Visit note: floor cart for a small builder

The builder makes carts to order for one works at a time and expects to sell about 60 a year of this one. It is a battery-driven flat cart that is steered freely about the shop floor, without rails, with an operator walking beside it. Their customers move dies, castings and fabrications between halls, across a yard, where a forklift is too wide or too dear.

- Load 1,000 kg, speed 20 m/min, four hours' running per charge.
- Deck at least 1.8 x 1.3 m, no more than 600 mm high, since people also load by hand.
- It rides in a goods lift: at most 1.8 m wide and 2.3 m long, and 800 kg empty.
- Ramps of 5%, laden, up and down; it must also hold there.
- Floors are poor: one wheel may stand 25 mm out of plane. Keep 90 mm clear under the machinery for sills.
- In a turn, the outer corner may sweep a radius of 3.5 m.
- From an emergency stop, 150 mm to standstill.
- -20 to 45 °C, with rain in the yard.
- Driven from a radio handset or a plug-in one, only while a key is held. Every stop button must work in either mode.
- Battery ventilation to EN 62485-3.
- A crane lifts the empty cart onto lorries.

The builder stocks 60 V, 2.5 kW, 2,000 rpm AC motors for its whole range and wants one of them used. The customers' chargers give 60 V at 20 A.

Works cost should stay under 6,000 euros, batteries included.

The builder has saws, lathes, mills, welding bays and a paint booth. Within an hour's drive there are sheet-metal shops, foundries, a forge, gear cutters, hardeners, platers, plastics and rubber moulders and a board assembler; everything else comes from trade catalogues.

The designer's answer:

**What the ramp and the floor ask**

I allow 680 kg for the cart, so 1,680 kg rolls, or 16,500 N. A 5% ramp takes 820 N and solid tyres at 2% another 330 N: 1,150 N in all. On 400 mm tyres that is 230 N m at the axle.

The stocked motor gives 12 N m. At 20 m/min the wheels turn at 16 rpm, so using all 2,000 rpm would need 125:1. That would push with about 7,000 N, six times what the ramp asks, and need another gear stage or larger wheels. I take 37.5:1 instead. The motor then runs at 600 rpm, and 12 x 37.5 x 0.93 gives 419 N m rated, with twice that at peak.

Two motors, one per wheel, would save the differential but need a second inverter, and one motor already has enough force. So one axle is driven through a differential and the other is steered.

Four wheels on a stiff frame would lift one on these floors. Behind an open differential a lifted drive wheel loses both drive and brake. So the drive axle rocks under the frame on a central pivot, 1.5 degrees each way. Over the 1,220 track that takes up 32 mm. Rocking the steered axle would follow the floor too, but an off-centre load could then unload one driven tyre. Two rubber buffers steady the deck, and two forks take the wheels' fore-and-aft push and end the swing.

**Getting 37.5:1 under a low deck**

Two gear stages would need a final wheel of about 104 teeth. In module 2.5 that is 265 mm across, and with a 7 mm case wall it leaves some 60 mm above the floor. Three stages, 17:59, 17:59 and 17:53, keep the largest wheel to 137.5 mm. The case's lowest screw boss then clears the floor by about 108.

The last pinion carries 6,300 N at rated torque over a 30 mm face, about 300 N/mm² at the tooth root and 600 at peak. So gears and shafts are 16MnCr5, hobbed, case-hardened and ground on their seats.

The case is two iron sand castings, split across the shafts. At 60 a year a pattern is cheaper than milling 120 halves from solid. Casting asks for 1.5 degrees of draft and rounded roots. The joint face and every bearing seat of a half are machined in one holding.

Tubes of 60 x 5 carry the wheels. With a tonne right over this axle the pivot takes about 12 kN and each tyre some 6.5 kN. The tube is clamped 200 inboard of the wheel, so it sees 1.3 kN m, or about 130 N/mm² where its ends are bored out to 51. The 6206 wheel bearing carries about 7.1 kN against a static rating of 11.2. The half shafts are 42CrMo4. Their 20.4 mm neck sees 250 N/mm² in torsion at peak, so neck and spline are induction-hardened.

The rocker is an 80 x 40 x 6 box in S355. It sees 12,000 x 820 / 4 = 2.5 kN m at the pivot, where the sleeve's hole and the rounded corners leave 19,800 mm³: about 125 N/mm².

**Frame, deck and batteries**

The deck is 6 mm S235, 2,000 x 1,500, on 100 x 50 x 5 channels. A tonne at mid-length, between axles 1,000 apart, stresses the two main beams to 43 N/mm². Skirts, ribs and lugs are laser-cut from plate and the beams are sawn, so the frame needs no dies. The four lifting lugs stand over the wheels and pass through the side skirts.

Sixty volts takes five 12 V blocks. Climbing a 5% ramp without a break draws about 600 W, or 2.4 kWh in four hours. Blocks of 80 Ah hold 4.8 kWh, so half remains. Lithium would save weight that the 800 kg limit doesn't ask for, and the cost aim decides for lead-acid. The blocks stand in a tray between the axles under a lift-out hatch. The bay has 54 cm² of openings low down and 56 high up, where the standard asks for 37.

**Steering a laden wheel at a standstill**

Each free wheel runs on two tapered roller bearings and a knuckle, with its kingpin 90 mm inboard, so it rolls round the pin as it steers. With a tonne over this axle each wheel carries 6,500 N, and scrubbing it takes about 0.7 x 6,500 N x 37 mm = 170 N m, or 340 for both near straight ahead. A 24 V ball-screw actuator of 6,000 N on a 150 arm gives 900 N m near the middle and still 760 at the worse end of its stroke. With the rod fully in, the tie rod's leverage raises the need to about 600. An actuator of 4,000 N would give only 535 there; this one gives 535 x 1.5 = 800. Reaching that lock at a standstill under full load is still to be tested. The arm's root sees 6,000 x 122 / 4,840 = 150 N/mm². The actuator is geared for 16.7 mm/s, to stay at 10 A, as the relay board's 15 A fuse feeds the brake too. Its 150 mm takes 9 s. The inner wheel reaches about 35 degrees and the outer about 25, through inclined track arms and a tie rod. Stop bolts at 38 degrees back up the limit switches.

**Stopping, wiring and rain**

A spring-applied 20 N m brake sits on the motor's tail. Through the gears it holds 3,750 N at the tyres. All stop contacts lie in series ahead of the handset selector, so each works in either mode. Opening any of them drops contactor, brake and steering. The brake's coil is clamped at 33 V instead of by a plain diode, so that the brake grips sooner.

The electrical box is welded in under a second hatch, with a screwed lid on a foam seal. Fifteen glands enter through its side walls. Power cables run in the right main channel and those of brake and encoder in the left, each with an alarm's lead above them, all through grommets. Each side skirt carries an alarm, as a single one on the right would leave people on the left with only its sounder. The leads to the drive axle have slack for its rocking.

I buy the motor with its brake, the bevel gears, actuator, tyres, split rims, bearings, inverter and switches.

**Building it**

The frame is welded on the upturned deck, then painted. The pivot bracket is welded and reamed in line beforehand. Gear wheels and bearings are pressed onto their shafts at the bench. The shafts are meshed in a nest and the case halves slid over the bearings. Both axles go on while the cart is upside down. Once it is upright the batteries are lowered in and clamped. In service, the hatches give access to batteries and electrics, and five nipples grease the kingpins and the pivot.

**Check against the brief**

- Load: to be proof-loaded. The static stresses above are low, 43 N/mm² in the main beams against 235 and up to 150 in the axles' S355 parts against 355; the welds' fatigue is still to be worked out. Nor do these stresses cover a tonne on one small foot in the middle of a hatch. There its two bars reach about 300 N/mm², past S235's 235, and a foot right over one bar nearly doubles that. More bars of this depth wouldn't cure it, and the battery leads leave no room for deeper ones. So both hatches are stencilled after painting: such a foot goes on bearers that reach the beams on both sides. The buyer has yet to agree to that; if he won't, the deck must rise toward the 600 allowed, to make room for deeper bars.
- Speed: met, 20 m/min at 600 rpm.
- Running time: met by calculation; to be tested at -20 °C, where lead-acid gives much less. If it falls short, the blocks must be larger or heated.
- Deck: met, 2.0 x 1.5 m against 1.8 x 1.3, and 500 high against 600. It isn't quite flat: the hatches' eye bolts stand 37 proud and the lugs 10, so a flat load needs bearers. Should the buyer refuse these, flush lifting rings and lower lugs are needed.
- Lift: met, 1,608 wide over the lugs against 1,800, and 2,000 long against 2,300.
- Empty mass: 680 kg by estimate; to be weighed.
- Ramp: force met, 2,095 N against 1,150; to hold, the brake has 3,750 N against 820. Grip is the weak spot. With the load over the steered axle the drive tyres carry only 3,300 N, enough on a dry floor: even with the drive end uphill, 0.6 x 2,800 = 1,680 N. On a wet ramp the target is missed, so the load belongs at mid-length there, and a line stencilled on either side of the large hatch shows the place. Half the weight, 8,250 N, then gives 2,480 N at a grip of 0.3. Will the buyer accept that placing on wet ramps? If not, the steered axle must drive and brake too, and be designed anew, as its hubs leave no room for a brake.
- Floor and sills: met, 32 mm against 25 and about 108 mm against 90.
- Turning: met, about 3.1 m at the outer corner against 3.5.
- Stopping: to be tested. I expect about 50 mm on the level, and 100 down the ramp with the load over the steered axle. Down a wet ramp it is missed: with the drive end uphill, the slope takes some 500 N off the drive tyres, if the weight lies 600 up. At a grip of 0.3, 0.3 x 2,800 + 270 from the free wheels - 820 = 290 N needs about 340 mm, 22 of them before the brake grips, and the cart barely holds there. With the load at mid-length, 0.3 x 7,750 + 180 - 820 = 1,690 N needs about 80.
- Temperature and rain: to be tested.
- Handsets and stops: met by the circuit for the stops, in series ahead of the selector. That the cart drives only while a key is held isn't shown yet, and is to be tested.
- Ventilation: met for the size of the openings; whether gas collects between the beams under the deck is to be tested. If it does, those pockets need outlets of their own.
- Crane: four lugs; to be proof-loaded.
- Motor and chargers: met, 60 V and the stocked 2.5 kW motor; the charger's 20 A passes a 30 A fuse and a 50 A socket.
- Cost: not costed; parts and hours must be added up against the 6,000 euros before release. Lead-acid blocks, laser-cut plate, sawn sections, a cast case and catalogue wheels serve it.

Another weak spot remains. The rocking axle lets the deck lean to its stop if a tonne stands too far to one side: I estimate 490 mm at mid-length but only 200 over the drive axle, still to be tested. Stiffer buffers, or side limits marked on the deck, have to be worked out first.

**Not yet fit for wet ramps**

The model that follows has no drive or brake on its steered axle. If the buyer won't have the load at mid-length on wet ramps, hubs with room for both have to be worked out. His answer holds up the release.

design.py (build123d, millimetres) builds the pieces and their assembly, and ends with product, the parts list, where each made piece names the folder of its shop programs. Its other words: bodies: what moves as one, the first standing still; joins: how the copies of a body hold; joints: a tree, each at 0 in the pose drawn; holds_by: the pair that keeps a setting, or hand, or load; stops: copies that meet at the end of a range; loops: pins that close a linkage; couples: gears, screws, belts and cables; rolls: how it runs on the floor; cables: drawn only; order: each copy with the way it comes from, and how far; show: about six seconds of the product at work; along: threaded on before the wire is fixed; bends: pressed aside as the other moves; carries: the load of its use; yearly: how many are made in a year; spec: the ratings, loads, sizes and flows of such a product; drives: what moves each axis; tools: tool points with their payload; tolerances: datums, sizes and fits that matter, by piece. Part 1 of 5:

FILE: design.py
"""One-tonne trackless battery transfer cart: x across the deck, y toward the control panel, z up."""

from math import acos, atan2, cos, degrees, hypot, pi, radians, sin, tan

from build123d import *


SIDES = (-1, 1)  # left, right

# ---- Deck, skirts, lugs and hatches
DECK_L, DECK_W, DECK_Z, PLATE = 2000, 1500, 500, 6
UNDER = DECK_Z - PLATE
SKIRT_H, SKIRT_X, SKIRT_Y, END_SKIRT_W = 194, 740, 995, 1490
INSIDE_X, INSIDE_Y = SKIRT_X - PLATE, SKIRT_Y - PLATE
ARCH_R, ARCH_BLEND = 220, 60
END_ARCH_TOP, END_ARCH_FOOT, END_ARCH_H, END_ARCH_BLEND = 500, 1180, 100, 150
THICK = 15  # lugs, arms and tabs
LUG_X, LUG_Z, LUG_R, LUG_HOLE, LUG_FOOT = 773, 479, 31, 26, 30
LUG_ARM_H, LUG_ROOT_X, LUG_TAPER = 50, 480, 55  # the arm is shallow over the tyre
LARGE_HATCH, LARGE_HATCH_Y = (800, 430), -65
SMALL_HATCH, SMALL_HATCH_Y = (450, 350), 767
HATCH_GAP, HATCH_CORNER = 2, 4
EDGE_BREAK, BEZEL_BREAK = 0.5, 0.3  # on the cut edges that a hand meets; welded edges stay square
STIFFENER_H, STIFFENER_AT, HATCH_GUIDE_L, HATCH_RAMP, HATCH_PLAY = 25, (130, 90), 50, 15, 1.5

# ---- Wheels: 4.00-8 solid tyres on 3.00D-8 split rims; z runs outward from the wheel's middle
AXLE_Y, AXLE_Z, WHEEL_X = 500, 200, 610
TYRE_D, TYRE_W, TREAD_BLOCKS, GROOVE_W, GROOVE_DEPTH, ZIGZAG = 400, 106, 26, 5, 11, (10, 24)
NOTCH_W, NOTCH_DEPTH, NOTCH_L = 8, 22, 20  # where a groove runs down the shoulder
BEAD_D, RIM_W, RIM_D, RIM_DISC, RIM_BORE = 203, 76, 238, 4, 100
WHEEL_BOLTS, STUD_PCD, RIM_SCREW_PCD, CAP_PCD = 5, 150, 140, 80
HUB_D, HUB_BACK, HUB_NOSE, HUB_SEAT, HUB_MOUTH = 176, -18, 22, 19, 52
CAP_D, CAP_T, CAP_DOME, CAP_TOP, CAP_BORE, CAP_WALL = 98, 5, 56, 52, 44, 4
SPINDLE_END, SPINDLE_THREAD, SPINDLE_PITCH, NUT_PIN_D, NUT_PIN_Z = 46, 20, 1.5, 4, 40.5

# ---- Frame of 100 x 50 channel
BEAM_H, BEAM_W, BEAM_T, MAIN_X = 100, 50, 5, 385
BEAM_Z, BEAM_BOTTOM = UNDER - BEAM_H / 2, UNDER - BEAM_H
SEAT_X = MAIN_X + BEAM_W / 2
BAY_W, HANGER_SPAN = 400, 162
CROSS_BEAMS = [*((s * HANGER_SPAN / 2 - AXLE_Y, s) for s in SIDES), *((LARGE_HATCH_Y + s * BAY_W / 2, s) for s in SIDES),
               (AXLE_Y - BEAM_W / 2, 1)]  # web face, way of the flanges
RIB_YS, END_RIB_X, END_RIB_H, END_RIB_DUCT = (-800, -240, 0, 240, 800), 130, 90, -780
DUCT_D, DUCT_X = 40, 425  # cable holes
DUCT_MOTOR, DUCT_BAY, DUCT_BOX, DUCT_PHASE, DUCT_CHARGE = -665, -120, 690, 760, 895
LEDGE, LEDGE_T, LEDGE_L, LEDGE_X, LEDGE_Y, LEDGE_SPAN = 25, 4, 385, 210, 796, 326
POST_W, POST_D, POST_T, POST_R = 100, 50, 5, 8
SEAT_L, SEAT_W, SEAT_T, SEAT_Z, U_BOLT_AT, U_BOLT_SPAN = 130, 120, 15, 245, 44, 73
STEERING_SEAT_X, STEERING_SEAT_T = 355, 20

# ---- Rocker: the drive axle swings under the frame, so that both its tyres always bear
ROCKER_W, ROCKER_H, ROCKER_T, ROCKER_R, ROCKER_Z, ROCK = 40, 80, 6, 9, 336, 1.5
ROCKER_TOP = ROCKER_Z + ROCKER_H / 2
HANGER_T, HANGER_FOOT, HANGER_R = 12, 300, 40
PIVOT_D, SLEEVE_D, SLEEVE_BORE, PIVOT_BUSH_L, PIVOT_COLLAR, PIVOT_PLAY = 25, 45, 32, 25, 3.5, 1
SLEEVE_L, PIVOT_L = HANGER_SPAN - 2 * (HANGER_T + PIVOT_COLLAR) - PIVOT_PLAY, HANGER_SPAN + 20
KEEPER_W, KEEPER_H, KEEPER_DEPTH, KEEPER_SPAN = 76, 26, 4, 48
KEEPER_Z = PIVOT_D / 2 - KEEPER_DEPTH + KEEPER_H / 2
GUIDE_X, GUIDE_T, GUIDE_PLAY, GUIDE_PRONG, GUIDE_ROOT_H, GUIDE_REACH = 215, 20, 1, 24, 60, -20
ROCK_STOP = ROCKER_H / 2 / cos(radians(ROCK)) + (GUIDE_X + GUIDE_T / 2) * tan(radians(ROCK))  # above the pivot
BUFFER_X, BUFFER_D, BUFFER_H, BUFFER_FOOT, BUFFER_STUD = 305, 40, 42, 3, 10  # soft: the whole swing takes 290 N m, and lifts no wheel of the empty cart
BUFFER_SQUEEZE, BUFFER_PLATE_W = 1.5, 100

# ---- Fits
K6, N6, P7, PRESS, RUN, END_PLAY = 0.01, 0.02, 0.05, 0.04, 0.04, 0.4
BUSH_PRESS = 0.05  # a bush is this much over on its outside, and as much over in its bore, which closes as it goes in
PITCH = {4: 0.7, 5: 0.8, 6: 1, 8: 1.25, 10: 1.5, 12: 1.75, 16: 2}
CORE = {4: 3.3, 5: 4.2, 6: 5, 8: 6.8, 10: 8.5, 12: 10.2, 16: 14}  # tap drills
NIPPLE_CORE, NIPPLE_THREAD, GREASE_HOLE = 7, 8, 4  # M8 x 1 for a DIN 71412 grease nipple
HEAD_ROOM = {6: 11, 8: 15}  # counterbores
CLEAR = {3: 3.4, 4: 4.5, 5: 5.5, 6: 6.6, 8: 9, 10: 11, 12: 13.5}  # ISO 273 medium
BALLS = {6007: (35, 62, 14), 6203: (17, 40, 12), 6204: (20, 47, 14), 6205: (25, 52, 15), 6206: (30, 62, 16)}
# An NJ205 has the sizes of a 6205.
ROLLERS = {30205: (25, 52, 16.25, 15, 13), 30207: (35, 72, 18.25, 17, 15)}  # bore, outside, width, cone, cup

# ---- Drive axle; in the gear case X runs from the axle to the motor and Z along the axle
CASE_TILT = 4
STAGES = [(1.5, 17, 59), (2, 17, 59), (2.5, 17, 53)]  # module, pinion, wheel; spur teeth
CENTRES = [m * (a + b) / 2 for m, a, b in STAGES]
SECOND_U, FIRST_U, INPUT_U = CENTRES[2], CENTRES[2] + CENTRES[1], sum(CENTRES)
BACKLASH = 0.1
LEFT_RACE, RIGHT_RACE = -44, 22  # inner faces of the shafts' bearings
PINION_Z = [(-31, -11), (-7, 19), (-42, -9)]
WHEEL_Z = [(-30, -12), (-5, 17), (-41, -11)]
WHEEL_HUBS = [(25, 40, -35, -7), (30, 46, -9, 21)]  # bore, outside, from, to
INPUT_D, INPUT_END, INPUT_KEY_Z = 16, 85, 71
KEYS = {"input": (5, 5, 22, 3), "gear": (8, 7, 22, 4), "hub": (8, 7, 32, 4)}  # DIN 6885: width, height, length, depth
DIFF_Z, DIFF_HALF, CAGE_D, CAGE_BORE, CAGE_RACE, CAGE_PCD, CAGE_SCREWS = -70, 26, 100, 70, -106, 85, 8
CAGE_ROOM, CAGE_CORNER, CAGE_REGISTER, CAGE_HEAD_SINK = 66, 20, 3.5, 9  # the room is square, a flat behind each planet
CROSS_PIN_D, LOCK_PIN_D, OIL_HOLE = 12, 5, 10
BEVEL_MODULE, SIDE_TEETH, PLANET_TEETH, PLANETS, SIDE_NOSE, PLANET_NOSE = 3.5, 16, 10, 4, 11.5, 18.5
SIDE_HUB_D, SIDE_HUB_END, SIDE_WASHER_D, PLANET_WASHER_D, BEVEL_WASHER_T, BEVEL_PLAY = 32, 32, 54, 24, 1.5, 0.1
SPIDER_D, SPIDER_H = 36, 22
SPLIT, CASE_WALL, DRAFT, CASE_FILLET = -8, 7, 1.5, 3
CASE_ROOM = [(0, 73), (SECOND_U, 65), (FIRST_U, 50), (INPUT_U, 26)]  # centre, radius
LEFT_FLOOR, LEFT_BACK, LEFT_BOSS, BELL_FLOOR, LEFT_FACE = -45, -53, -66, -107, -129
NOSE_R, NOSE_END, NOSE_HOLLOW = 23.5, -80, 17  # the hollow boss over the input shaft
RIGHT_FLOOR, RIGHT_BACK, RIGHT_FACE = 23, 31, 45
BELL_ROOM, BELL_R, AXLE_BOSS_R, SCREW_BOSS_R, FLANGE_BOSS_R, ROOT_FILLET = 55, 63, 58, 10, 6.6, 2
SHAFT_SEATS = [(SECOND_U, 6205, 34), (FIRST_U, 6204, 31), (INPUT_U, 6203, 27)]  # centre, bearing, boss radius
SEAT_RELIEF, CASE_DOWEL, FILLER_AT, PLUG_BOSS_R, PLUG_SEAT, PAD_FILLET, PAD_WEB = 2, 8, (66, -47), 15, 21, 6, 16
CAST_STOCK, SPOT_FACE, DOWEL_DEPTH, CASE_THREAD, MOTOR_FLANGE_THREAD = 4, 2, 12, 20, 15
PLUG_FACE, PLUG_RING, DRAIN_BOSS_R, LEAD_IN = LEFT_BOSS + SPOT_FACE, 1.5, 11, 1
LEVEL_AT, DRAIN_R, DRAIN_ANGLE = (126, -5), 65.5, 95  # Y is down: the oil stands 8 above the axle, in every bearing
TUBE_D, TUBE_T, TUBE_END_X, TUBE_SEAT, TUBE_PLUG = 60, 5, WHEEL_X - 85, 51, 25
FLANGE_D, FLANGE_T, FLANGE_PCD, FLANGE_SCREWS, FLANGE_SPIGOT = 112, 12, 92, 6, 8.7
FLANGE_THREAD, FLANGE_HOLE = 15.5, 18  # M10, blind and flat-bottomed, so that no oil gets to the screws
HOUSING_D, WHEEL_RACE, RETAINER_PCD = 90, -53, 76
COLLAR_D, COLLAR_L, COLLAR_SHRINK = 42, 10, 0.06  # shrunk on, it keeps the wheel bearing against the half shaft's shoulder
SEAL_D, SEAL_SEAT, SEAL_DEPTH, SEAL_RAMP, SEAL_GUIDE = 30, 42, 8, 7, 32  # the lip runs 2.5 above the spline's teeth, and mounts a 20 degree ramp
SHANK_D, SHAFT_END_D, SHAFT_BORE, SHAFT_GAP = 35, 24.94, 27, 24  # the inner ends float in their side gears
SPLINE_MODULE, SPLINE_TEETH, SPLINE_L = 1, 23, 22
NECK_D, NECK_L, NECK_R = 20.4, 10.5, 4  # behind the spline, where the hob runs out; both are induction-hardened
PAD_L, PAD_W, PAD_DOWEL = 50, 50, 10
TAPER_D, TAPER, HUB_PRESS, HUB_NECK, HUB_KEY_Z = 29.5, 1 / 10, 0.03, 50, -5  # at 200 N m the nut draws the hub this tight
HUB_DRAW = 2  # free behind the hub and under its washer, so that it seats on its taper alone

# ---- Motor and brake; z runs from the motor's face
MOTOR_D, MOTOR_FLANGE_T, MOTOR_REGISTER, MOTOR_SCREW_R, MOTOR_SCREW_ANGLES = 150, 10, 50, 62, (-100, 0, 100)
MOTOR_Z = RIGHT_FACE + MOTOR_FLANGE_T
STATOR_FROM, STATOR_TO, MOTOR_L, TIE_R, TIE_ANGLE = 62, 118, 186, 80, 63
STACK_D, STACK_FROM, STACK_TO, ROTOR_D, SLOTS = 128, 45, 135, 84, 24
MOTOR_RACES, MOTOR_SHAFT_D = (6, 166), 25
PHASE_ZS, PHASE_H, PHASE_HOLE = (92, 114, 136), 102, 13  # terminals in a shut box on top
POWER = 9  # across a lead of 16 mm2
TERMINAL_BOX, TERMINAL_WALL, TERMINAL_FLOOR, TERMINAL_TOP, TERMINAL_SCREWS = (44, 80), 3, 92, 114, (34, 70)
TERMINAL_GASKET, TERMINAL_GASKET_FITTED = 1.2, 1
BRAKE_D, BRAKE_PCD, BRAKE_DISC, BRAKE_ARMATURE, BRAKE_MAGNET, BRAKE_END = 130, 112, 196, 205, 214, 258
ENCODER_D, ENCODER_END = 56, 284

# ---- Steering; a knuckle's X runs outward along its stub axle
OFFSET, KINGPIN_D = 90, 25
KINGPIN_X = WHEEL_X - OFFSET
AXLE_W, AXLE_H, AXLE_T, AXLE_R, AXLE_END = 60, 80, 8, 12, KINGPIN_X - 80
YOKE_THROAT, YOKE_FILLET, YOKE_CHANNEL, SEAM_PLAY = 55, 12, 3, 0.4
EAR_T, EAR_R, BUSH_D, CAP_SCREW_AT, KINGPIN_CAP_D = 20, 35, 32, 24, 62
EAR_TOP = AXLE_H / 2 + EAR_T
KNUCKLE_IN, KNUCKLE_OUT, KNUCKLE_W, KNUCKLE_TOP, KNUCKLE_BOTTOM = -30, 35, 60, 38, -38.5
THRUST_D, THRUST_H, KINGPIN_LOCK_Z, KINGPIN_LOCK_D, KINGPIN_LOCK_L, SENSOR_SLOT = 42, 11, -24, 8, 55, (3, 5)
INNER_CONE, SEAL_LAND, HUB_BARREL, HUB_INNER_END, CUP_SHOULDERS = -37, 45, 90, -46, (63, 46)
ARM_L, ARM_W, ARM_ROOT, ARM_SINK, ACKERMANN = 150, 36, 44, 2, 26.5
ARM_IN, ARM_BACK = ARM_L * sin(radians(ACKERMANN)), ARM_L * cos(radians(ACKERMANN))
STOP_BOLT_X, ROD_END_L, ROD_BALL_W, TIE_ROD_D, TIE_THREAD_L, TIE_ENGAGED = KINGPIN_X - 105, 64, 21, 22, 40, 24
TIE_X, TIE_Y, TIE_Z = KINGPIN_X - ARM_IN, AXLE_Y - ARM_BACK, AXLE_Z + THICK / 2 + 3 + ROD_BALL_W / 2
ANCHOR_X, ANCHOR_ROOT, EYE_T, EYE_PIN = 400 - KINGPIN_X, (-65, 30), 18, 16
ACTUATOR_Y, ACTUATOR_Z, ACTUATOR_L = AXLE_Y + ARM_L, AXLE_Z + THICK / 2 + 10, KINGPIN_X + ANCHOR_X
STROKE, ROD_IN, STOP_LOCK = 150, -62, 38  # the limit switches end the stroke near 35 degrees; the stop bolts only back them up
ROD_OUT = ROD_IN + STROKE

# ---- Battery bay
SHEET, SHEET_R = 3, 4
TRAY_Z, TRAY_TOP, TRAY_END_TOP, MAT, PACKING_T = 212, 445, 415, (730, 384, 3), 6
TRAY_L = 2 * (MAIN_X - SHEET)
INLETS, INLET, INLET_PITCH, INLET_Z = 5, (56, 10), 70, 24  # EN 62485-3 asks 37 cm2 low and high; these and the outlets give 54 and 56
OUTLET_XS, OUTLET_D, OUTLET_Z = (-300, -180, 180, 300), 30, 470
BATTERY, POST_AT, POST_H = (260, 168, 215), (100, 50), 18
HANDLE_AT, HANDLE_WELL, HANDLE = (95, -20), (50, 100, 24), (12, 8)
BATTERY_Z = TRAY_Z + SHEET + MAT[2]
BATTERY_TOP = BATTERY_Z + BATTERY[2]
COLUMN_X, ROW_Y = 222, 88
BATTERIES = [(COLUMN_X, -ROW_Y, 180), (-COLUMN_X, -ROW_Y, 180), (-COLUMN_X, ROW_Y, 0), (0, 0, 90), (COLUMN_X, ROW_Y, 0)]  # minus end first
CLAMP_W, CLAMP_T, CLAMP_SPAN, CLAMP_HOLE, TAB_W, TAB_L = 40, 12, 368, 10, 30, 22
FOAM, FOAM_FITTED = (30, 330, 12), 8  # the clamp seats on its tabs, and the foam presses the blocks down
CLAMP_Z = BATTERY_TOP + FOAM_FITTED
FUSE_STUDS, FUSE_SCREWS, FUSE_AT = 62, 100, -24
LUG_H, BOOT_D, BOOT_H = 13, 28, 22  # over a battery's lid

# ---- Control panel: main switch, charge gauge, stop button, selector, pendant socket
PANEL_W, PANEL_H, PANEL_Z, PANEL_SINK, PANEL_T, PANEL_R = 350, 120, 391, 25, 1.5, 1.5
PAN_W, PAN_H, PANEL_SCREWS = 322, 92, (330, 108)
PANEL_OPENING, GASKET_T, GASKET_FITTED = (PAN_W + 2, PAN_H + 2, 2), 3, 2  # foam between bezel and skirt
PANEL_FACE = SKIRT_Y + GASKET_FITTED + PANEL_T - PANEL_SINK
MAIN_SWITCH_X, GAUGE_X, STOP_X, SELECTOR_X, SOCKET_X = 125, 41, -19, -76, -121
KNOB_D, KNOB_H, STOP_D, STOP_H = 58, 26, 38, 26  # both stay behind the deck's edge
KNOB_SEAT, PLUNGER_END, PLUNGER_D, PLUNGER_COLLAR, SWITCH_STROKE = 9, 19, 13, (17, -10, -6), 8  # collar: across, from, to
PANEL_HOLES = [(MAIN_SWITCH_X, 14), (GAUGE_X, 52.5), (STOP_X, 22.5), (SELECTOR_X, 22.5), (SOCKET_X, 20.5)]
GAUGE_STUDS, MAIN_SWITCH_SCREWS, MAIN_SWITCH_STUDS = 24, 52, (20, 58, 30)  # studs: aside, behind, above

# ---- Electrical box, with a screwed lid under the small hatch; places on its floor are x, y from the floor's middle
BOX_W, BOX_L, BOX_Z, BOX_H, BOX_TOP = 2 * LEDGE_X, 378, 305, 169, 455
BOX_Y, BOX_FLOOR = INSIDE_Y - BOX_L / 2, BOX_Z + SHEET
LID_AT, LID, LID_OPENING, LID_SCREWS = (0, -29), (402, 308), (356, 262), (388, 294)
LID_SEAL, LID_POST_D, LID_POST_L = 10, 7.1, 10  # the lid seats on the posts, and presses its seal from 10 to 7
BOARD_AT, BOARD, BOARD_HOLES, STANDOFF = (-89, -101), (170, 110, 1.6), (158, 98), 12
BRANCH_FUSES, BRANCH_STUDS, BRANCH_SCREWS = [(135, 75), (135, 43)], 30, 70  # charger, converter
INVERTER_AT, INVERTER, INVERTER_HOLES = (97, -66), (150, 180, 55), (130, 164)
INVERTER_STUDS, INVERTER_SOCKET_X = {"B+": (-39, 52), "B-": (45, -54), "U": (45, -18), "V": (45, 17), "W": (45, 52)}, 36
CONTACTOR_AT, CONTACTOR, CONTACTOR_HOLES = (43, 60), (60, 48, 70), 76
CONVERTER_AT, CONVERTER, CONVERTER_HOLES = (-90, 12), (140, 100, 42), 154
WEEP_D, WEEP_IN = 4, 15  # two drains, in the corners under the panel
RECEIVER_AT, RECEIVER, RECEIVER_SCREWS = (830, 370), (74, 110, 42), 90  # y, z on the left wall
GLAND_D, GLAND_HIGH, GLAND_LOW = 16, 429, 371
GLANDS = {"B+": (1, 680, GLAND_HIGH), **{name: (1, BOX_Y + INVERTER_AT[1] + y, GLAND_LOW) for name, (_, y) in INVERTER_STUDS.items() if name != "B+"},
          "alarm": (1, 645, GLAND_HIGH), "charge plus": (1, 945, 335), "charge minus": (1, 820, GLAND_LOW), "pilot": (1, 820, 410),
          "brake": (-1, 655, GLAND_HIGH), "encoder": (-1, 690, GLAND_HIGH), "angle": (-1, 725, GLAND_HIGH), "actuator": (-1, 655, GLAND_LOW), "radio": (-1, 743, 385),
          "left alarm": (-1, 760, GLAND_HIGH)}  # side, y, z
PLUGS = {"J1": (-62, 44), "J2": (70, 30), "J3": (18, -44), "J4": (60, 44), "J5": (-29, 44), "J6": (29, 44),
         "J7": (66, -44), "J8": (-28, -44), "J9": (-14, -44), "J10": (-62, -44), "J11": (43, -44), "J12": (-14, 44)}  # on the relay board
POWER_PLUGS, SOCKET_H = ("J1", "J10"), (9, 16)  # height of a signal and of a power socket

# ---- Alarms, one on each side skirt, and charging socket, on the right one, all within the lugs' reach; places are y, z
ALARM_AT, ALARM_D, ALARM_H, ALARM_SCREWS, ALARM_HOLE = (120, 450), 60, 60, 76, 8  # its lens shows beyond the deck's edge
CHARGE_AT, CHARGE_FLANGE, CHARGE_SCREWS, CHARGE_POLES = (DUCT_CHARGE, BEAM_Z), 64, (50, 50), 16
CHARGE_D, CHARGE_MOUTH, CHARGE_H, CHARGE_TAIL_D, CHARGE_TAIL = 48, 38, 30, 40, 24
FLAP_T, FLAP_HINGE, FLAP_KNUCKLE, FLAP_PIN, FLAP_TONGUE, FLAP_PLAY = 4, (30, 28), 4, 3, 12, 0.2  # hinge: above the axis, out from the skirt


# ---- Sketch helpers
def contour(points, bevel=False):
    """A face through (x, y) corners; a third number rounds that corner, or chamfers it."""
    corners, runs = [Vector(*p[:2]) for p in points], []
    for k, p in enumerate(points):
        here = corners[k]
        if len(p) == 2:
            runs.append([here])
            continue
        back, on = (corners[k - 1] - here).normalized(), (corners[(k + 1) % len(points)] - here).normalized()
        half = acos(back.dot(on)) / 2
        cut = p[2] if bevel else p[2] / tan(half)
        crown = [] if bevel else [here + (back + on).normalized() * (p[2] / sin(half) - p[2])]
        runs.append([here + back * cut, *crown, here + on * cut])
    edges = []
    for run, following in zip(runs, runs[1:] + runs[:1]):
        if len(run) > 1:
            edges.append(Edge.make_line(*run) if bevel else Edge.make_three_point_arc(*run))
        if (following[0] - run[-1]).length > 1e-6:
            edges.append(Edge.make_line(run[-1], following[0]))
    face = Face(Wire(edges))
    return face if face.normal_at().Z > 0 else -face


def section(*points, bevel=True):
    """The half section of a round piece about Z, through (diameter, z) corners; a third number is a chamfer."""
    return Plane.XZ * contour([(p[0] / 2, *p[1:]) for p in points], bevel)


def polar(r, angle, centre=(0, 0)):
    return centre[0] + r * cos(radians(angle)), centre[1] + r * sin(radians(angle))


def circle_of(count, pcd, start=0):
    return [polar(pcd / 2, start + 360 * k / count) for k in range(count)]


def along_x(span, y=0):
    return [(s * span / 2, y) for s in SIDES]


def along_y(span, middle=0):
    return [(0, middle + s * span / 2) for s in SIDES]


def corners_of(w, h, centre=(0, 0)):
    return [(centre[0] + a * w / 2, centre[1] + b * h / 2) for a in SIDES for b in SIDES]


def place(origin, x=(1, 0, 0), z=(0, 0, 1)):
    return Plane(origin, x, z).location


def flank(module, count, backlash, steps=5):
    """(radius, half the tooth's angle) from root to tip of a 20 degree involute."""
    pitch, pressure = module * count / 2, radians(20)
    base, root, tip = pitch * cos(pressure), pitch - 1.25 * module, pitch + module
    half = (pi * module / 2 - backlash) / (2 * pitch) + tan(pressure) - pressure
    start = max(base, root)
    radii = [start + (tip - start) * (k / (steps - 1)) ** 1.5 for k in range(steps)]
    curve = [(r, degrees(half - tan(acos(base / r)) + acos(base / r))) for r in radii]
    return [(root, curve[0][1])] * (root < base) + curve


def teeth(module, count, backlash=BACKLASH):
    """The outline of a spur gear or spline with a tooth on +X."""
    side, step, edges = flank(module, count, backlash), 360 / count, []
    for k in range(count):
        for way in SIDES:
            points = [polar(r, k * step + way * a) for r, a in side]
            edges.append(Edge.make_spline(points[-5:]))
            edges += [Edge.make_line(*points[:2])] * (len(points) > 5)
        (root, foot), (tip, land) = side[0], side[-1]
        edges.append(Edge.make_three_point_arc(*(polar(tip, k * step + a) for a in (-land, 0, land))))
        edges.append(Edge.make_three_point_arc(*(polar(root, k * step + a) for a in (foot, step / 2, step - foot))))
    face = Face(Wire(edges))
    return face if face.normal_at().Z > 0 else -face


def pitch_d(stage, which):
    return STAGES[stage][0] * STAGES[stage][which]


def keyseat(kind, shaft_d, z):
    """The floor of a DIN 6885 keyseat on a shaft's +X side."""
    width, _, length, depth = KEYS[kind]
    with BuildSketch(Plane((shaft_d / 2 - depth, 0, z), (0, 0, 1), (1, 0, 0))) as seat:
        SlotOverall(length, width)
    return seat.sketch


def keyway_to(kind, bore):
    return bore / 2 + KEYS[kind][1] - KEYS[kind][3] + 0.3


def keyway(kind, bore, z):
    """The section of a DIN 6885 keyway on a bore's +X side."""
    with BuildSketch(Plane.XY.offset(z)) as way:
        Rectangle(keyway_to(kind, bore), KEYS[kind][0], align=(Align.MIN, Align.CENTER))
    return way.sketch


def blind(d, depth):
    """A blind thread of that depth, drilled three pitches deeper."""
    return dict(radius=CORE[d] / 2, counter_bore_radius=d / 2, counter_bore_depth=depth, depth=depth + round(3 * (d - CORE[d])))


def lead_in(d, edge=LEAD_IN):
    """The cone that chamfers a bore's mouth."""
    return dict(bottom_radius=d / 2, top_radius=d / 2 + edge, height=edge, align=HANGING, mode=Mode.SUBTRACT)


def flats(plate):
    """The underside and the top of a plate."""
    return plate.faces().filter_by(Plane.XY).sort_by(Axis.Z)


ON_FLOOR = (Align.CENTER, Align.CENTER, Align.MIN)
HANGING = (Align.CENTER, Align.CENTER, Align.MAX)
FROM_TOP = (Align.CENTER, Align.MAX)


# ---- Frame: upright plates are drawn with Y = 0 at the deck's underside
def make_deck():
    with BuildPart() as deck:
        with BuildSketch():
            RectangleRounded(DECK_W, DECK_L, HATCH_CORNER)
            for size, y in ((LARGE_HATCH, LARGE_HATCH_Y), (SMALL_HATCH, SMALL_HATCH_Y)):
                with Locations((0, y)):
                    RectangleRounded(*size, HATCH_CORNER, mode=Mode.SUBTRACT)
        extrude(amount=PLATE)
        under, top = flats(deck)
        chamfer(top.edges() + under.outer_wire().edges(), EDGE_BREAK)
    return deck.part


ALARM_SPOTS, CHARGE_SPOTS = along_x(ALARM_SCREWS), corners_of(*CHARGE_SCREWS)
SKIRT_SCREW_SPOTS = [(y + a, z + b - UNDER) for (y, z), spots in ((ALARM_AT, ALARM_SPOTS), (CHARGE_AT, CHARGE_SPOTS)) for a, b in spots]  # the alarm's two come first


def make_side_skirt():
    with BuildPart() as skirt:
        with BuildSketch() as outline:
            Rectangle(2 * INSIDE_Y, SKIRT_H, align=FROM_TOP)
            with Locations(*[(s * AXLE_Y, AXLE_Z - UNDER) for s in SIDES]):
                Circle(ARCH_R, mode=Mode.SUBTRACT)
            fillet([v for v in outline.vertices().group_by(Axis.Y)[0] if abs(v.X) < INSIDE_Y - 1], ARCH_BLEND)
            with Locations(*[(s * AXLE_Y, 0) for s in SIDES]):
                Rectangle(THICK + 0.5, LUG_ARM_H + 0.3, align=FROM_TOP, mode=Mode.SUBTRACT)  # the lugs pass through
        extrude(amount=PLATE)
        chamfer([e for e in flats(skirt).edges() if e.center().Y < -LUG_ARM_H - 1 and abs(e.center().X) < INSIDE_Y - 1], EDGE_BREAK)  # the lower edge and its arches
        with Locations((ALARM_AT[0], ALARM_AT[1] - UNDER)):
            Hole(ALARM_HOLE / 2)
        with Locations(*SKIRT_SCREW_SPOTS[:2]):
            Hole(5 / 2)  # M5
    return skirt.part


def make_right_side_skirt():
    with BuildPart() as skirt:  # it also carries the charging socket
        add(make_side_skirt())
        with Locations((CHARGE_AT[0], CHARGE_AT[1] - UNDER)):
            Hole((CHARGE_TAIL_D + 1) / 2)
        with Locations(*SKIRT_SCREW_SPOTS[2:]):
            Hole(5 / 2)  # M5
    return skirt.part


def make_drive_end_skirt():
    half = [(END_SKIRT_W / 2, 0), (END_SKIRT_W / 2, -SKIRT_H, 2), (END_ARCH_FOOT / 2, -SKIRT_H, END_ARCH_BLEND),
            (END_ARCH_TOP / 2, END_ARCH_H - SKIRT_H, END_ARCH_BLEND)]
    with BuildPart() as skirt:
        extrude(contour(half + [(-p[0], *p[1:]) for p in half[::-1]]), PLATE)
        chamfer(flats(skirt).edges().filter_by_position(Axis.Y, -SKIRT_H - 1, -1), EDGE_BREAK)  # all but the edge under the deck
    return skirt.part


PANEL_SCREW_SPOTS = [(a * PANEL_SCREWS[0] / 2, b * PANEL_SCREWS[1] / 2) for a in (-1, 0, 1) for b in SIDES]


def make_panel_end_skirt():
    with BuildPart() as skirt:
        with BuildSketch() as outline:
            Rectangle(END_SKIRT_W, SKIRT_H, align=FROM_TOP)
            fillet(outline.vertices().group_by(Axis.Y)[0], 2)
            with Locations((0, PANEL_Z - UNDER)):
                RectangleRounded(*PANEL_OPENING, mode=Mode.SUBTRACT)
        extrude(amount=PLATE)
        chamfer(flats(skirt).edges().filter_by_position(Axis.Y, -SKIRT_H - 1, -1), EDGE_BREAK)  # all but the edge under the deck
        with Locations((0, PANEL_Z - UNDER, PLATE)), Locations(*PANEL_SCREW_SPOTS):
            Hole(4 / 2)  # M4
    return skirt.part


def tongue():
    """The end of a rib that enters a main channel, from the lower flange round to the deck."""
    web, tip, gap = MAIN_X + BEAM_T, MAIN_X + BEAM_W + 0.3, BEAM_T + 0.3
    return [(tip, -BEAM_H), (tip, gap - BEAM_H), (web, gap - BEAM_H, 3), (web, -gap, 3), (tip, -gap), (tip, 0)]


def make_rib():
    with BuildPart() as rib:
        extrude(contour([*tongue(), (INSIDE_X, 0), (INSIDE_X, -BEAM_H)]), PLATE)
        chamfer(flats(rib).edges().group_by(Axis.Y)[0], EDGE_BREAK)
        with Locations((DUCT_X, -BEAM_H / 2)):
            Hole(DUCT_D / 2)
    return rib.part


def make_lifting_lug():
    eye, foot = (LUG_X, LUG_Z - UNDER), (SKIRT_X + LUG_FOOT, AXLE_Z + ARCH_R - UNDER)
    reach = hypot(foot[0] - eye[0], foot[1] - eye[1])
    tangent = polar(LUG_R, degrees(atan2(foot[1] - eye[1], foot[0] - eye[0]) + acos(LUG_R / reach)), eye)
    with BuildPart() as lug:
        with BuildSketch():
            with Locations(eye):
                Circle(LUG_R)
            with Locations((DECK_W / 2 + 0.5, 0)):
                Rectangle(LUG_R, LUG_R, align=(Align.MAX, Align.MIN), mode=Mode.SUBTRACT)  # clears the deck's edge
            add(contour([*tongue(), (LUG_X, 0), tangent, (*foot, 3), (SKIRT_X, foot[1]), (SKIRT_X, -LUG_ARM_H),
                         (LUG_ROOT_X + LUG_TAPER, -LUG_ARM_H, 30), (LUG_ROOT_X, -BEAM_H, 15)]))
        extrude(amount=THICK)
        with Locations(eye):
            Hole(LUG_HOLE / 2)
        head = flats(lug).edges().filter_by_position(Axis.X, DECK_W / 2 + 1, LUG_X + LUG_R)
        arm = flats(lug).edges().filter_by_position(Axis.X, DUCT_X + DUCT_D / 2, INSIDE_X).filter_by_position(Axis.Y, -BEAM_H - 1, -1)
        chamfer(head + arm, EDGE_BREAK)  # round the eye, and under the arm
        with Locations((DUCT_X, -BEAM_H / 2)):
            Hole(DUCT_D / 2)
    return lug.part


def make_end_rib():
    back, gap = CROSS_BEAMS[0][0], BEAM_T + 0.3
    web, tip = back - BEAM_T, back - BEAM_W - 0.3
    with BuildPart() as rib:  # its tongue enters the first cross beam
        extrude(contour([(-INSIDE_Y, 0), (tip, 0), (tip, -gap), (web, -gap, 3), (web, -END_RIB_H), (-INSIDE_Y, -END_RIB_H)]), PLATE)
        chamfer(flats(rib).edges().group_by(Axis.Y)[0], EDGE_BREAK)
        with Locations((END_RIB_DUCT, -BEAM_H / 2)):
            Hole(DUCT_D / 2)
    return rib.part


def channel():
    """Channel 100 x 50 x 5 with its back on Y = 0."""
    with BuildSketch() as shape:
        Rectangle(BEAM_H, BEAM_W, align=(Align.CENTER, Align.MIN))
        with Locations((0, BEAM_T)):
            Rectangle(BEAM_H - 2 * BEAM_T, BEAM_W, align=(Align.CENTER, Align.MIN), mode=Mode.SUBTRACT)
    return shape.sketch


WEB_DUCTS = (DUCT_MOTOR, DUCT_BAY, DUCT_BOX, DUCT_PHASE, DUCT_CHARGE)


def make_main_beam():
    with BuildPart() as beam:
        extrude(channel(), INSIDE_Y, both=True)
        with Locations(Plane.XZ), Locations(*[(0, y) for y in WEB_DUCTS]):
            Hole(DUCT_D / 2)
    return beam.part


OUTLET_SPOTS = [(OUTLET_Z - BEAM_Z, x) for x in OUTLET_XS]


def make_cross_beam():
    with BuildPart() as beam:  # X is up; the holes let the batteries' gas out
        extrude(channel(), MAIN_X, both=True)
        with Locations(Plane.XZ), Locations(*OUTLET_SPOTS):
            Hole(OUTLET_D / 2)
    return beam.part


def make_ledge():
    with BuildPart() as ledge:  # angle 25 x 4 under the small hatch
        extrude(contour([(0, 0), (LEDGE, 0), (LEDGE, LEDGE_T), (LEDGE_T, LEDGE_T), (LEDGE_T, LEDGE), (0, LEDGE)]), LEDGE_L / 2, both=True)
    return ledge.part


def hatch(size):
    with BuildPart() as plate:
        with BuildSketch():
            RectangleRounded(size[0] - 2 * HATCH_GAP, size[1] - 2 * HATCH_GAP, HATCH_CORNER)
        extrude(amount=PLATE)
        chamfer(flats(plate).edges(), EDGE_BREAK)
        Hole(8 / 2)  # M8 for a DIN 580 eye bolt
    return plate.part


def make_large_hatch():
    return hatch(LARGE_HATCH)


def make_small_hatch():
    return hatch(SMALL_HATCH)


def hatch_stiffener(opening):
    """A bar whose sloping ends steer its hatch into an opening of that width."""
    end = opening / 2 - HATCH_PLAY
    with BuildPart() as bar:
        extrude(contour([(-end, 0), (end, 0), (end, -STIFFENER_H, HATCH_RAMP), (-end, -STIFFENER_H, HATCH_RAMP)], bevel=True), PLATE)
    return bar.part


def make_hatch_stiffener():
    return hatch_stiffener(BAY_W)


def make_small_hatch_stiffener():
    return hatch_stiffener(2 * LEDGE_X)


def make_hatch_guide():
    with BuildPart() as tab:  # it steers a hatch across its stiffeners
        extrude(contour([(-HATCH_GUIDE_L, 0), (0, 0), (0, -STIFFENER_H, HATCH_RAMP), (-HATCH_GUIDE_L, -STIFFENER_H, 3)], bevel=True), PLATE)
    return tab.part


def box_section(w, h, wall, r):
    with BuildSketch() as shape:
        RectangleRounded(w, h, r)
        RectangleRounded(w - 2 * wall, h - 2 * wall, r - wall, mode=Mode.SUBTRACT)
    return shape.sketch


STEERING_SEAT_Z = BEAM_BOTTOM - STEERING_SEAT_T
POST_L = STEERING_SEAT_Z - SEAT_T - AXLE_Z - AXLE_H / 2
U_BOLT_SPOTS = corners_of(2 * U_BOLT_AT, U_BOLT_SPAN)


def make_axle_post():
    with BuildPart() as post:
        extrude(box_section(POST_D, POST_W, POST_T, POST_R), POST_L)
    return post.part


def make_axle_seat():
    with BuildPart() as seat:
        with BuildSketch():
            RectangleRounded(SEAT_L, SEAT_W, 10)
        extrude(amount=SEAT_T)
        with Locations(*U_BOLT_SPOTS):
            Hole(CLEAR[12] / 2)
        Hole((PAD_DOWEL + 2) / 2)  # takes the pad's pin and vents the post
    return seat.part


def make_steering_seat():
    with BuildPart() as seat:
        with BuildSketch():
            RectangleRounded(SEAT_L, SEAT_W, 10)
        extrude(amount=STEERING_SEAT_T)
        with Locations(*U_BOLT_SPOTS):
            Hole(12 / 2)  # M12
        Hole(PAD_DOWEL / 2)
    return seat.part


BUFFER_SPOTS = along_x(2 * BUFFER_X)


def make_rocker():
    with BuildPart() as rocker:  # X along it, Z up
        extrude(Plane.YZ * box_section(ROCKER_W, ROCKER_H, ROCKER_T, ROCKER_R), SEAT_X - POST_D / 2, both=True)
        Cylinder(SLEEVE_D / 2, ROCKER_W + 2, rotation=(90, 0, 0), mode=Mode.SUBTRACT)
        with Locations((0, 0, ROCKER_H / 2)), Locations(*BUFFER_SPOTS):
            Hole(8 / 2, ROCKER_T)  # M8
    return rocker.part


def make_buffer_plate():
    with BuildPart() as plate:
        with BuildSketch():
            RectangleRounded(BUFFER_PLATE_W, HANGER_SPAN, 3)
        extrude(amount=THICK)
    return plate.part


KEEPER_SPOTS = along_x(KEEPER_SPAN, KEEPER_Z)


def make_pivot_hanger():
    end, foot = GUIDE_X - GUIDE_T / 2, BEAM_BOTTOM - ROCKER_Z
    half = [(end, foot + GUIDE_ROOT_H, 3), (end, foot, 3), (HANGER_FOOT / 2, foot, 20), (HANGER_R - 10, -HANGER_R, 30)]
    with BuildPart() as hanger:  # two of them and the two guides make the pivot bracket
        extrude(contour(half + [(-p[0], *p[1:]) for p in half[::-1]]), HANGER_T)
        chamfer(flats(hanger).edges(), EDGE_BREAK)
        Hole(PIVOT_D / 2)
        with Locations(*KEEPER_SPOTS):
            Hole(8 / 2)  # M8
    return hanger.part


def make_axle_guide():
    """A fork over the rocker: its prongs take the fore-and-aft push of the wheels, its crown ends the rocking."""
    foot, root, slot = BEAM_BOTTOM - ROCKER_Z, HANGER_SPAN / 2, ROCKER_W / 2 + GUIDE_PLAY
    half = [(root, foot + GUIDE_ROOT_H, 3), (root, foot - 10, 20), (slot + GUIDE_PRONG, GUIDE_REACH, 10), (slot + 3, GUIDE_REACH), (slot, GUIDE_REACH + 10), (slot, ROCK_STOP, 6)]
    with BuildPart() as guide:
        extrude(contour(half + [(-p[0], *p[1:]) for p in half[::-1]]), GUIDE_T)
    return guide.part


# ---- Sheet metal
def wall(half, height, t, r):
    """Across a folded edge: the bend and the wall that rises from a floor on Y = 0, half wide outside."""
    return contour([(half - r - t, 0), (half, 0, r + t), (half, height), (half - t, height), (half - t, t, r), (half - r - t, t)])


DRAIN_SPOTS, DRAIN_D = along_x(TRAY_L - 22), 10


def make_battery_tray():
    with BuildPart() as tray:
        Box(TRAY_L, BAY_W - 2 * (SHEET + SHEET_R), SHEET, align=ON_FLOOR)
        extrude(Plane.YZ * wall(BAY_W / 2, TRAY_TOP - TRAY_Z, SHEET, SHEET_R), TRAY_L / 2, both=True)
        mirror(about=Plane.XZ)
        with Locations(*DRAIN_SPOTS):
            Hole(DRAIN_D / 2)
    return tray.part


def make_tray_end():
    with BuildPart() as end:
        with BuildSketch():
            RectangleRounded(BAY_W - 1, TRAY_END_TOP - TRAY_Z, SHEET + SHEET_R, align=(Align.CENTER, Align.MIN))
            with Locations((0, INLET_Z)), GridLocations(INLET_PITCH, 0, INLETS, 1):
                SlotOverall(*INLET, mode=Mode.SUBTRACT)
        extrude(amount=SHEET)
        inside, outside = flats(end)
        chamfer(outside.edges() + inside.edges().group_by(Axis.Y)[-1], EDGE_BREAK)
    return end.part


TAB_ROOT = (BAY_W - CLAMP_SPAN) / 2 - SHEET


def make_clamp_tab():
    with BuildPart() as tab:
        tip = TAB_ROOT - TAB_L
        extrude(contour([(TAB_ROOT, -TAB_W / 2), (TAB_ROOT, TAB_W / 2), (tip, TAB_W / 2, 6), (tip, -TAB_W / 2, 6)]), THICK)
        Hole(8 / 2)  # M8
    return tab.part


FUSE_SPOTS = along_y(FUSE_SCREWS, FUSE_AT)


def make_battery_clamp():
    with BuildPart() as bar:
        with BuildSketch():
            RectangleRounded(CLAMP_W, CLAMP_SPAN + 22, 6)
        extrude(amount=CLAMP_T)
        with Locations(*along_y(CLAMP_SPAN)):
            Hole(CLAMP_HOLE / 2)
        with Locations(*FUSE_SPOTS):
            Hole(5 / 2)  # M5
    return bar.part


def make_battery_mat():
    with BuildPart() as mat:
        with BuildSketch():
            RectangleRounded(*MAT[:2], 10)
        extrude(amount=MAT[2])
    return mat.part


def make_battery_packing():
    with BuildPart() as packing:  # a pocket for each block
        with BuildSketch():
            RectangleRounded(*MAT[:2], 10)
            with Locations(*[Location((x, y, 0), turn) for x, y, turn in BATTERIES]):
                RectangleRounded(BATTERY[0] - 3, BATTERY[1] - 3, 6, mode=Mode.SUBTRACT)
        extrude(amount=PACKING_T)
    return packing.part


def screws_of(at, span):
    return [(at[0] + x, at[1]) for x, _ in along_x(span)]


FLOOR_M5 = [*corners_of(*INVERTER_HOLES, INVERTER_AT), *screws_of(CONTACTOR_AT, CONTACTOR_HOLES), *screws_of(CONVERTER_AT, CONVERTER_HOLES),
            *(spot for at in BRANCH_FUSES for spot in screws_of(at, BRANCH_SCREWS))]
BOARD_SPOTS, BOARD_HOLE = corners_of(*BOARD_HOLES) + along_y(BOARD_HOLES[1]), 3.2
STANDOFF_SPOTS, STANDOFF_D = [(BOARD_AT[0] + x, BOARD_AT[1] + y) for x, y in BOARD_SPOTS], 4.2
BOX_WALL_HOLES = [*[(side, y - BOX_Y, z - BOX_Z, GLAND_D + 0.5) for side, y, z in GLANDS.values()],
                  *[(-1, y - BOX_Y, z - BOX_Z, CLEAR[5]) for y, z in screws_of(RECEIVER_AT, RECEIVER_SCREWS)]]
BOX_FLOOR_HOLES = [*[(at, CLEAR[5]) for at in FLOOR_M5], *[(at, WEEP_D) for at in along_x(BOX_W - 2 * WEEP_IN, BOX_L / 2 - WEEP_IN)]]


def make_electrical_box():
    with BuildPart() as box:  # floor and sides; the panel end skirt closes it
        Box(BOX_W - 2 * (SHEET + SHEET_R), BOX_L, SHEET, align=ON_FLOOR)
        extrude(Plane.XZ * wall(BOX_W / 2, BOX_H, SHEET, SHEET_R), BOX_L / 2, both=True)
        mirror(about=Plane.YZ)
        for at, d in BOX_FLOOR_HOLES + [(at, STANDOFF_D) for at in STANDOFF_SPOTS]:
            with Locations(at):
                Hole(d / 2)
        for side, y, z, d in BOX_WALL_HOLES:
            with Locations(place((side * BOX_W / 2, y, z), (0, 1, 0), (side, 0, 0))):
                Hole(d / 2, SHEET)
    return box.part


def make_box_end():
    half, top, fold = BOX_W / 2, BOX_TOP - BOX_Z, SHEET + SHEET_R
    with BuildPart() as end:  # flush with the top, so that water runs off over it
        extrude(contour([(-half, 0, fold), (half, 0, fold), (half, top, 2), (-half, top, 2)]), SHEET)
    return end.part


LID_SPOTS = corners_of(*LID_SCREWS) + along_x(LID_SCREWS[0]) + along_y(LID_SCREWS[1])
LID_POST_SPOTS = [(LID_AT[0] + x, LID_AT[1] + y) for x, y in LID_SPOTS]


def make_box_top():
    with BuildPart() as top:
        with BuildSketch():
            Rectangle(BOX_W - 2 * SHEET, BOX_L)
            with Locations(LID_AT):
                RectangleRounded(*LID_OPENING, 5, mode=Mode.SUBTRACT)
        extrude(amount=SHEET)
        with Locations(*LID_POST_SPOTS):
            Hole(LID_POST_D / 2)
    return top.part


def make_box_lid():
    with BuildPart() as lid:
        with BuildSketch():
            RectangleRounded(*LID, 6)
        extrude(amount=SHEET)
        with Locations(*LID_SPOTS):
            Hole(CLEAR[5] / 2)
    return lid.part


PAN_L, PAN_FOLD = PAN_W - 2 * PANEL_T, PANEL_T + PANEL_R
PAN_FLOOR_HOLES = [*PANEL_HOLES, *[(MAIN_SWITCH_X + s * MAIN_SWITCH_SCREWS / 2, CLEAR[5]) for s in SIDES]]


def make_panel_pan():
    with BuildPart() as pan:  # a trough; its two ends and the bezel are welded on watertight
        Box(PAN_L, PAN_H - 2 * PAN_FOLD, PANEL_T, align=ON_FLOOR)
        extrude(Plane.YZ * wall(PAN_H / 2, PANEL_SINK, PANEL_T, PANEL_R), PAN_L / 2, both=True)
        mirror(about=Plane.XZ)
        for x, d in PAN_FLOOR_HOLES:
            with Locations((x, 0)):
                Hole(d / 2)
    return pan.part


def make_pan_end():
    half = PAN_H / 2
    with BuildPart() as end:
        extrude(contour([(-half, 0, PAN_FOLD), (half, 0, PAN_FOLD), (half, PANEL_SINK), (-half, PANEL_SINK)]), PANEL_T)
    return end.part


def make_panel_bezel():
    with BuildPart() as bezel:
        with BuildSketch():
            RectangleRounded(PANEL_W, PANEL_H, 3)
            RectangleRounded(PAN_L, PAN_H - 2 * PANEL_T, 2, mode=Mode.SUBTRACT)
        extrude(amount=PANEL_T)
        under, top = flats(bezel)
        chamfer(top.edges() + under.outer_wire().edges(), BEZEL_BREAK)
        with Locations(*PANEL_SCREW_SPOTS):
            Hole(5 / 2)
    return bezel.part


def make_panel_gasket():
    with BuildPart() as gasket:  # at its free thickness
        with BuildSketch():
            RectangleRounded(PANEL_W, PANEL_H, 3)
            RectangleRounded(*PANEL_OPENING, mode=Mode.SUBTRACT)
        extrude(amount=GASKET_T)
        with Locations(*PANEL_SCREW_SPOTS):
            Hole(CLEAR[4] / 2)
    return gasket.part


def make_relay_board():
    with BuildPart() as board:
        Box(*BOARD, align=ON_FLOOR)
        with Locations(*BOARD_SPOTS):
            Hole(BOARD_HOLE / 2)
    return board.part


# ---- Gear case: two iron castings, split across the shafts
def on_wall(shaft, angle, out=CASE_WALL + 2):
    """A place that far outside the gears' room."""
    u, r = CASE_ROOM[shaft]
    return polar(r + out, angle, (u, 0))


SCREW_BOSSES = [(shaft, s * angle) for shaft, angle in ((0, 150), (0, 95), (1, 80), (2, 65), (3, 42)) for s in SIDES]
CASE_SCREWS = [on_wall(*at) for at in SCREW_BOSSES]
MOTOR_FLANGE_SCREWS = CASE_SCREWS[-4:]
CASE_DOWELS = [on_wall(0, 180), on_wall(3, 0)]
OIL_PLUGS = [FILLER_AT, LEVEL_AT, polar(DRAIN_R, DRAIN_ANGLE)]  # in the right half; the breather faces the filler
TUBE_SCREWS = circle_of(FLANGE_SCREWS, FLANGE_PCD, 30)


def case_outline(grow):
    """Tangents round the gears' room, grown by that much."""
    rings = [(u, r + grow) for u, r in CASE_ROOM]
    with BuildSketch() as outline:
        for u, r in rings:
            with Locations((u, 0)):
                Circle(r)
        for (u0, r0), (u1, r1) in zip(rings, rings[1:]):
            angle = degrees(acos((r0 - r1) / (u1 - u0)))
            add(contour([polar(r0, -angle, (u0, 0)), polar(r1, -angle, (u1, 0)), polar(r1, angle, (u1, 0)), polar(r0, angle, (u0, 0))]))
    return outline.sketch

def blended(rings, fillet_r, base):
    """(centre, radius) rings on a base sketch, which is drawn in by the fillet that they leave wherever two meet."""
    with BuildSketch() as blend:
        add(base)
        for at, r in rings:
            with Locations(at):
                Circle(r + fillet_r)
        offset(amount=-fillet_r)
    return blend.sketch


def drafted(face, start, end):
    """A face at Z = start, drawn in by the draft on its way to Z = end."""
    face = Pos(0, 0, start) * face.face()
    return Solid.extrude_taper(face if (end > start) == (face.normal_at().Z > 0) else -face, (0, 0, end - start), DRAFT)


def boss(r, start, end, edge=CASE_FILLET):
    """The half section of a drafted boss, with a rounded end unless the edge is 0."""
    return section((0, start), (2 * r, start), (2 * (r - abs(end - start) * tan(radians(DRAFT))), end, *[edge] * (edge > 0)), (0, end), bevel=False)


def level(part, z):
    return part.faces().filter_by(Plane.XY).filter_by_position(Axis.Z, z - 0.01, z + 0.01)


def case_body(side, stock=0):
    """The outside of a half, with that much stock on the faces that are machined."""
    back, pad_top = (LEFT_BACK, LEFT_BOSS) if side < 0 else (RIGHT_BACK, RIGHT_FACE + stock)
    if side < 0:
        rings = [((0, 0), BELL_R), *[((u, 0), r) for u, _, r in SHAFT_SEATS], (FILLER_AT, PLUG_BOSS_R)]
    else:
        rings = [((0, 0), AXLE_BOSS_R), *[((u, 0), r + 2) for u, _, r in SHAFT_SEATS], *[(at, FLANGE_BOSS_R) for at in MOTOR_FLANGE_SCREWS[2:]],
                 *zip(OIL_PLUGS, (PLUG_BOSS_R, PLUG_BOSS_R, DRAIN_BOSS_R))]
    with BuildPart() as half:
        add(drafted(blended([(at, SCREW_BOSS_R) for at in CASE_SCREWS + CASE_DOWELS], CASE_FILLET, case_outline(CASE_WALL + CASE_FILLET)), SPLIT, back))
        add(drafted(blended(rings, PAD_FILLET, contour([(0, -PAD_WEB), (INPUT_U, -PAD_WEB), (INPUT_U, PAD_WEB), (0, PAD_WEB)])), back, pad_top))
        if side < 0:
            fillet(level(half, LEFT_BOSS).edges(), CASE_FILLET)
            revolve(boss(BELL_R - 0.5, LEFT_BACK, LEFT_FACE - stock, 0))
            nose = Axis((INPUT_U, 0, 0), (0, 0, 1))
            revolve(Pos(INPUT_U, 0) * boss(NOSE_R, LEFT_BOSS + 1, NOSE_END, 2), nose)
            revolve(Pos(INPUT_U, 0) * boss(NOSE_HOLLOW, NOSE_END - 1, LEFT_BOSS, 2), nose, mode=Mode.SUBTRACT)
        else:
            for at in MOTOR_FLANGE_SCREWS[:2]:
                revolve(Pos(*at) * boss(FLANGE_BOSS_R, back, pad_top, 0), Axis((*at, 0), (0, 0, 1)))
        fillet([edge for root in level(half, back)[0].inner_wires() for edge in root.edges()], ROOT_FILLET)
        if stock:
            add(drafted(level(half, SPLIT)[0].moved(Pos(0, 0, -SPLIT)), SPLIT, SPLIT - side * stock))
    return half.part


def case_room(side):
    """What the core leaves free inside a half."""
    floor = LEFT_FLOOR if side < 0 else RIGHT_FLOOR
    with BuildPart() as room:
        add(drafted(case_outline(0), SPLIT, floor))
        fillet(level(room, floor).edges(), CASE_FILLET)
        if side < 0:
            revolve(boss(BELL_ROOM, floor + 1, BELL_FLOOR))
    return room.part


def case_casting(side):
    """A half as it is faced, with the outer edges of its machined faces broken."""
    with BuildPart() as half:
        add(case_body(side))
        add(case_room(side), mode=Mode.SUBTRACT)
        chamfer([edge for z in (SPLIT, LEFT_FACE if side < 0 else RIGHT_FACE) for face in level(half, z) for edge in face.outer_wire().edges()], EDGE_BREAK)
    return half.part


def seat_floor(side, bearing):
    """Where a bearing's seat ends; the shafts' end play lies on the right."""
    return LEFT_RACE - BALLS[bearing][2] if side < 0 else RIGHT_RACE + BALLS[bearing][2] + END_PLAY


def relief_d(bearing):
    return BALLS[bearing][1] - 7


def make_left_gear_case():
    with BuildPart() as case:
        add(case_casting(-1))
        with Locations((0, 0, BELL_FLOOR + 1)):
            Hole(BALLS[6007][1] / 2, BELL_FLOOR + 1 - LEFT_FACE)
        with Locations((0, 0, BELL_FLOOR)):
            Cone(**lead_in(BALLS[6007][1]))
        for u, bearing, _ in SHAFT_SEATS:
            with Locations((u, 0, LEFT_RACE)):
                depth = LEFT_RACE - seat_floor(-1, bearing)
                CounterBoreHole(relief_d(bearing) / 2, BALLS[bearing][1] / 2, depth, depth + SEAT_RELIEF)
            with Locations((u, 0, LEFT_FLOOR)):
                Cone(**lead_in(BALLS[bearing][1]))
        with Locations((0, 0, SPLIT)), Locations(*CASE_DOWELS):
            CounterBoreHole(CORE[8] / 2, CASE_DOWEL / 2, DOWEL_DEPTH)  # open behind, to drive the dowel out
            Cone(**lead_in(CASE_DOWEL, LEAD_IN / 2))
        with Locations(*[place((*at, LEFT_BACK - 1), z=(0, 0, -1)) for at in CASE_SCREWS]):
            CounterBoreHole(CLEAR[8] / 2, HEAD_ROOM[8] / 2, 1 + SPOT_FACE, SPLIT - LEFT_BACK + 1)
        with Locations(*[place((*at, LEFT_FACE), z=(0, 0, -1)) for at in TUBE_SCREWS]):
            CounterBoreHole(CORE[10] / 2, 10 / 2, FLANGE_THREAD, FLANGE_HOLE)
        with Locations(place((*FILLER_AT, LEFT_BOSS - 1), z=(0, 0, -1))):
            CounterBoreHole(12 / 2, PLUG_SEAT / 2, 1 + SPOT_FACE, LEFT_FLOOR - LEFT_BOSS + 2)  # M12 x 1.5, breather
    return case.part


def make_right_gear_case():
    with BuildPart() as case:
        add(case_casting(1))
        with Locations((0, 0, RIGHT_FACE)):
            Hole(BALLS[6007][1] / 2, RIGHT_FACE - RIGHT_RACE)
            with Locations((INPUT_U, 0)):
                Hole(BALLS[6203][1] / 2, RIGHT_FACE - RIGHT_RACE)
            with Locations(*TUBE_SCREWS):
                CounterBoreHole(CORE[10] / 2, 10 / 2, FLANGE_THREAD, FLANGE_HOLE)
            with Locations(*OIL_PLUGS):
                Hole(12 / 2, RIGHT_FACE - RIGHT_FLOOR + CASE_FILLET)  # M12 x 1.5
            with Locations(*MOTOR_FLANGE_SCREWS):
                CounterBoreHole(**blind(6, MOTOR_FLANGE_THREAD))
        for u, bearing, _ in SHAFT_SEATS[:2]:
            with Locations(place((u, 0, RIGHT_RACE), z=(0, 0, -1))):
                depth = seat_floor(1, bearing) - RIGHT_RACE
                CounterBoreHole(relief_d(bearing) / 2, BALLS[bearing][1] / 2, depth, depth + SEAT_RELIEF)
        for u, bearing, _ in [(0, 6007, AXLE_BOSS_R), *SHAFT_SEATS]:
            with Locations(place((u, 0, RIGHT_FLOOR), z=(0, 0, -1))):
                Cone(**lead_in(BALLS[bearing][1]))
        with Locations(*[place((*at, SPLIT), z=(0, 0, -1)) for at in CASE_DOWELS]):
            CounterBoreHole(CORE[8] / 2, CASE_DOWEL / 2, DOWEL_DEPTH)
            Cone(**lead_in(CASE_DOWEL, LEAD_IN / 2))
        with Locations(*[place((*at, SPLIT), z=(0, 0, -1)) for at in CASE_SCREWS]):
            CounterBoreHole(**blind(8, CASE_THREAD))
    return case.part


MOTOR_SCREWS = [polar(MOTOR_SCREW_R, angle) for angle in MOTOR_SCREW_ANGLES]
FLANGE_TO_CASE = [(u - INPUT_U, v) for u, v in MOTOR_FLANGE_SCREWS]
INPUT_SPIGOT, HEAD_SINK_M6 = RIGHT_FACE - RIGHT_RACE - BALLS[6203][2] - END_PLAY, 6.5


def motor_flange_blank():
    spigot, top = BALLS[6203][1] - RUN, MOTOR_FLANGE_T
    return section((30, -INPUT_SPIGOT, 0.5), (spigot, -INPUT_SPIGOT, 0.5), (spigot, 0), (MOTOR_D, 0, 1), (MOTOR_D, top, 0.5), (MOTOR_REGISTER - RUN, top),
                   (MOTOR_REGISTER - RUN, top + 3, 0.5), (22, top + 3), (22, 8 - INPUT_SPIGOT), (30, 8 - INPUT_SPIGOT))


def make_motor_flange():
    with BuildPart() as flange:  # the bore takes a 16 x 30 x 7 lip seal
        revolve(motor_flange_blank())
        with Locations((0, 0, MOTOR_FLANGE_T)):
            with Locations(*FLANGE_TO_CASE):
                CounterBoreHole(CLEAR[6] / 2, HEAD_ROOM[6] / 2, HEAD_SINK_M6)
            with Locations(*MOTOR_SCREWS):
                Hole(CLEAR[8] / 2)
    return flange.part


# ---- Gear train
def journal(bearing):
    return BALLS[bearing][0] + (N6 if bearing == 6205 else K6)  # the roller bearings sit tighter


def hobbed(module, count, start, end):
    """What the hob takes from a blank."""
    with BuildPart() as gaps:
        with BuildSketch(Plane.XY.offset(start)):
            Circle(module * (count / 2 + 2))
            add(teeth(module, count), mode=Mode.SUBTRACT)
        extrude(amount=end - start)
    return gaps.part


def cut_teeth(stage, which, start, end):
    return hobbed(STAGES[stage][0], STAGES[stage][which], start, end)


def tip_d(stage, which):
    return pitch_d(stage, which) + 2 * STAGES[stage][0]


INPUT_STEP, INPUT_TAPER = RIGHT_RACE + BALLS[6203][2], 2
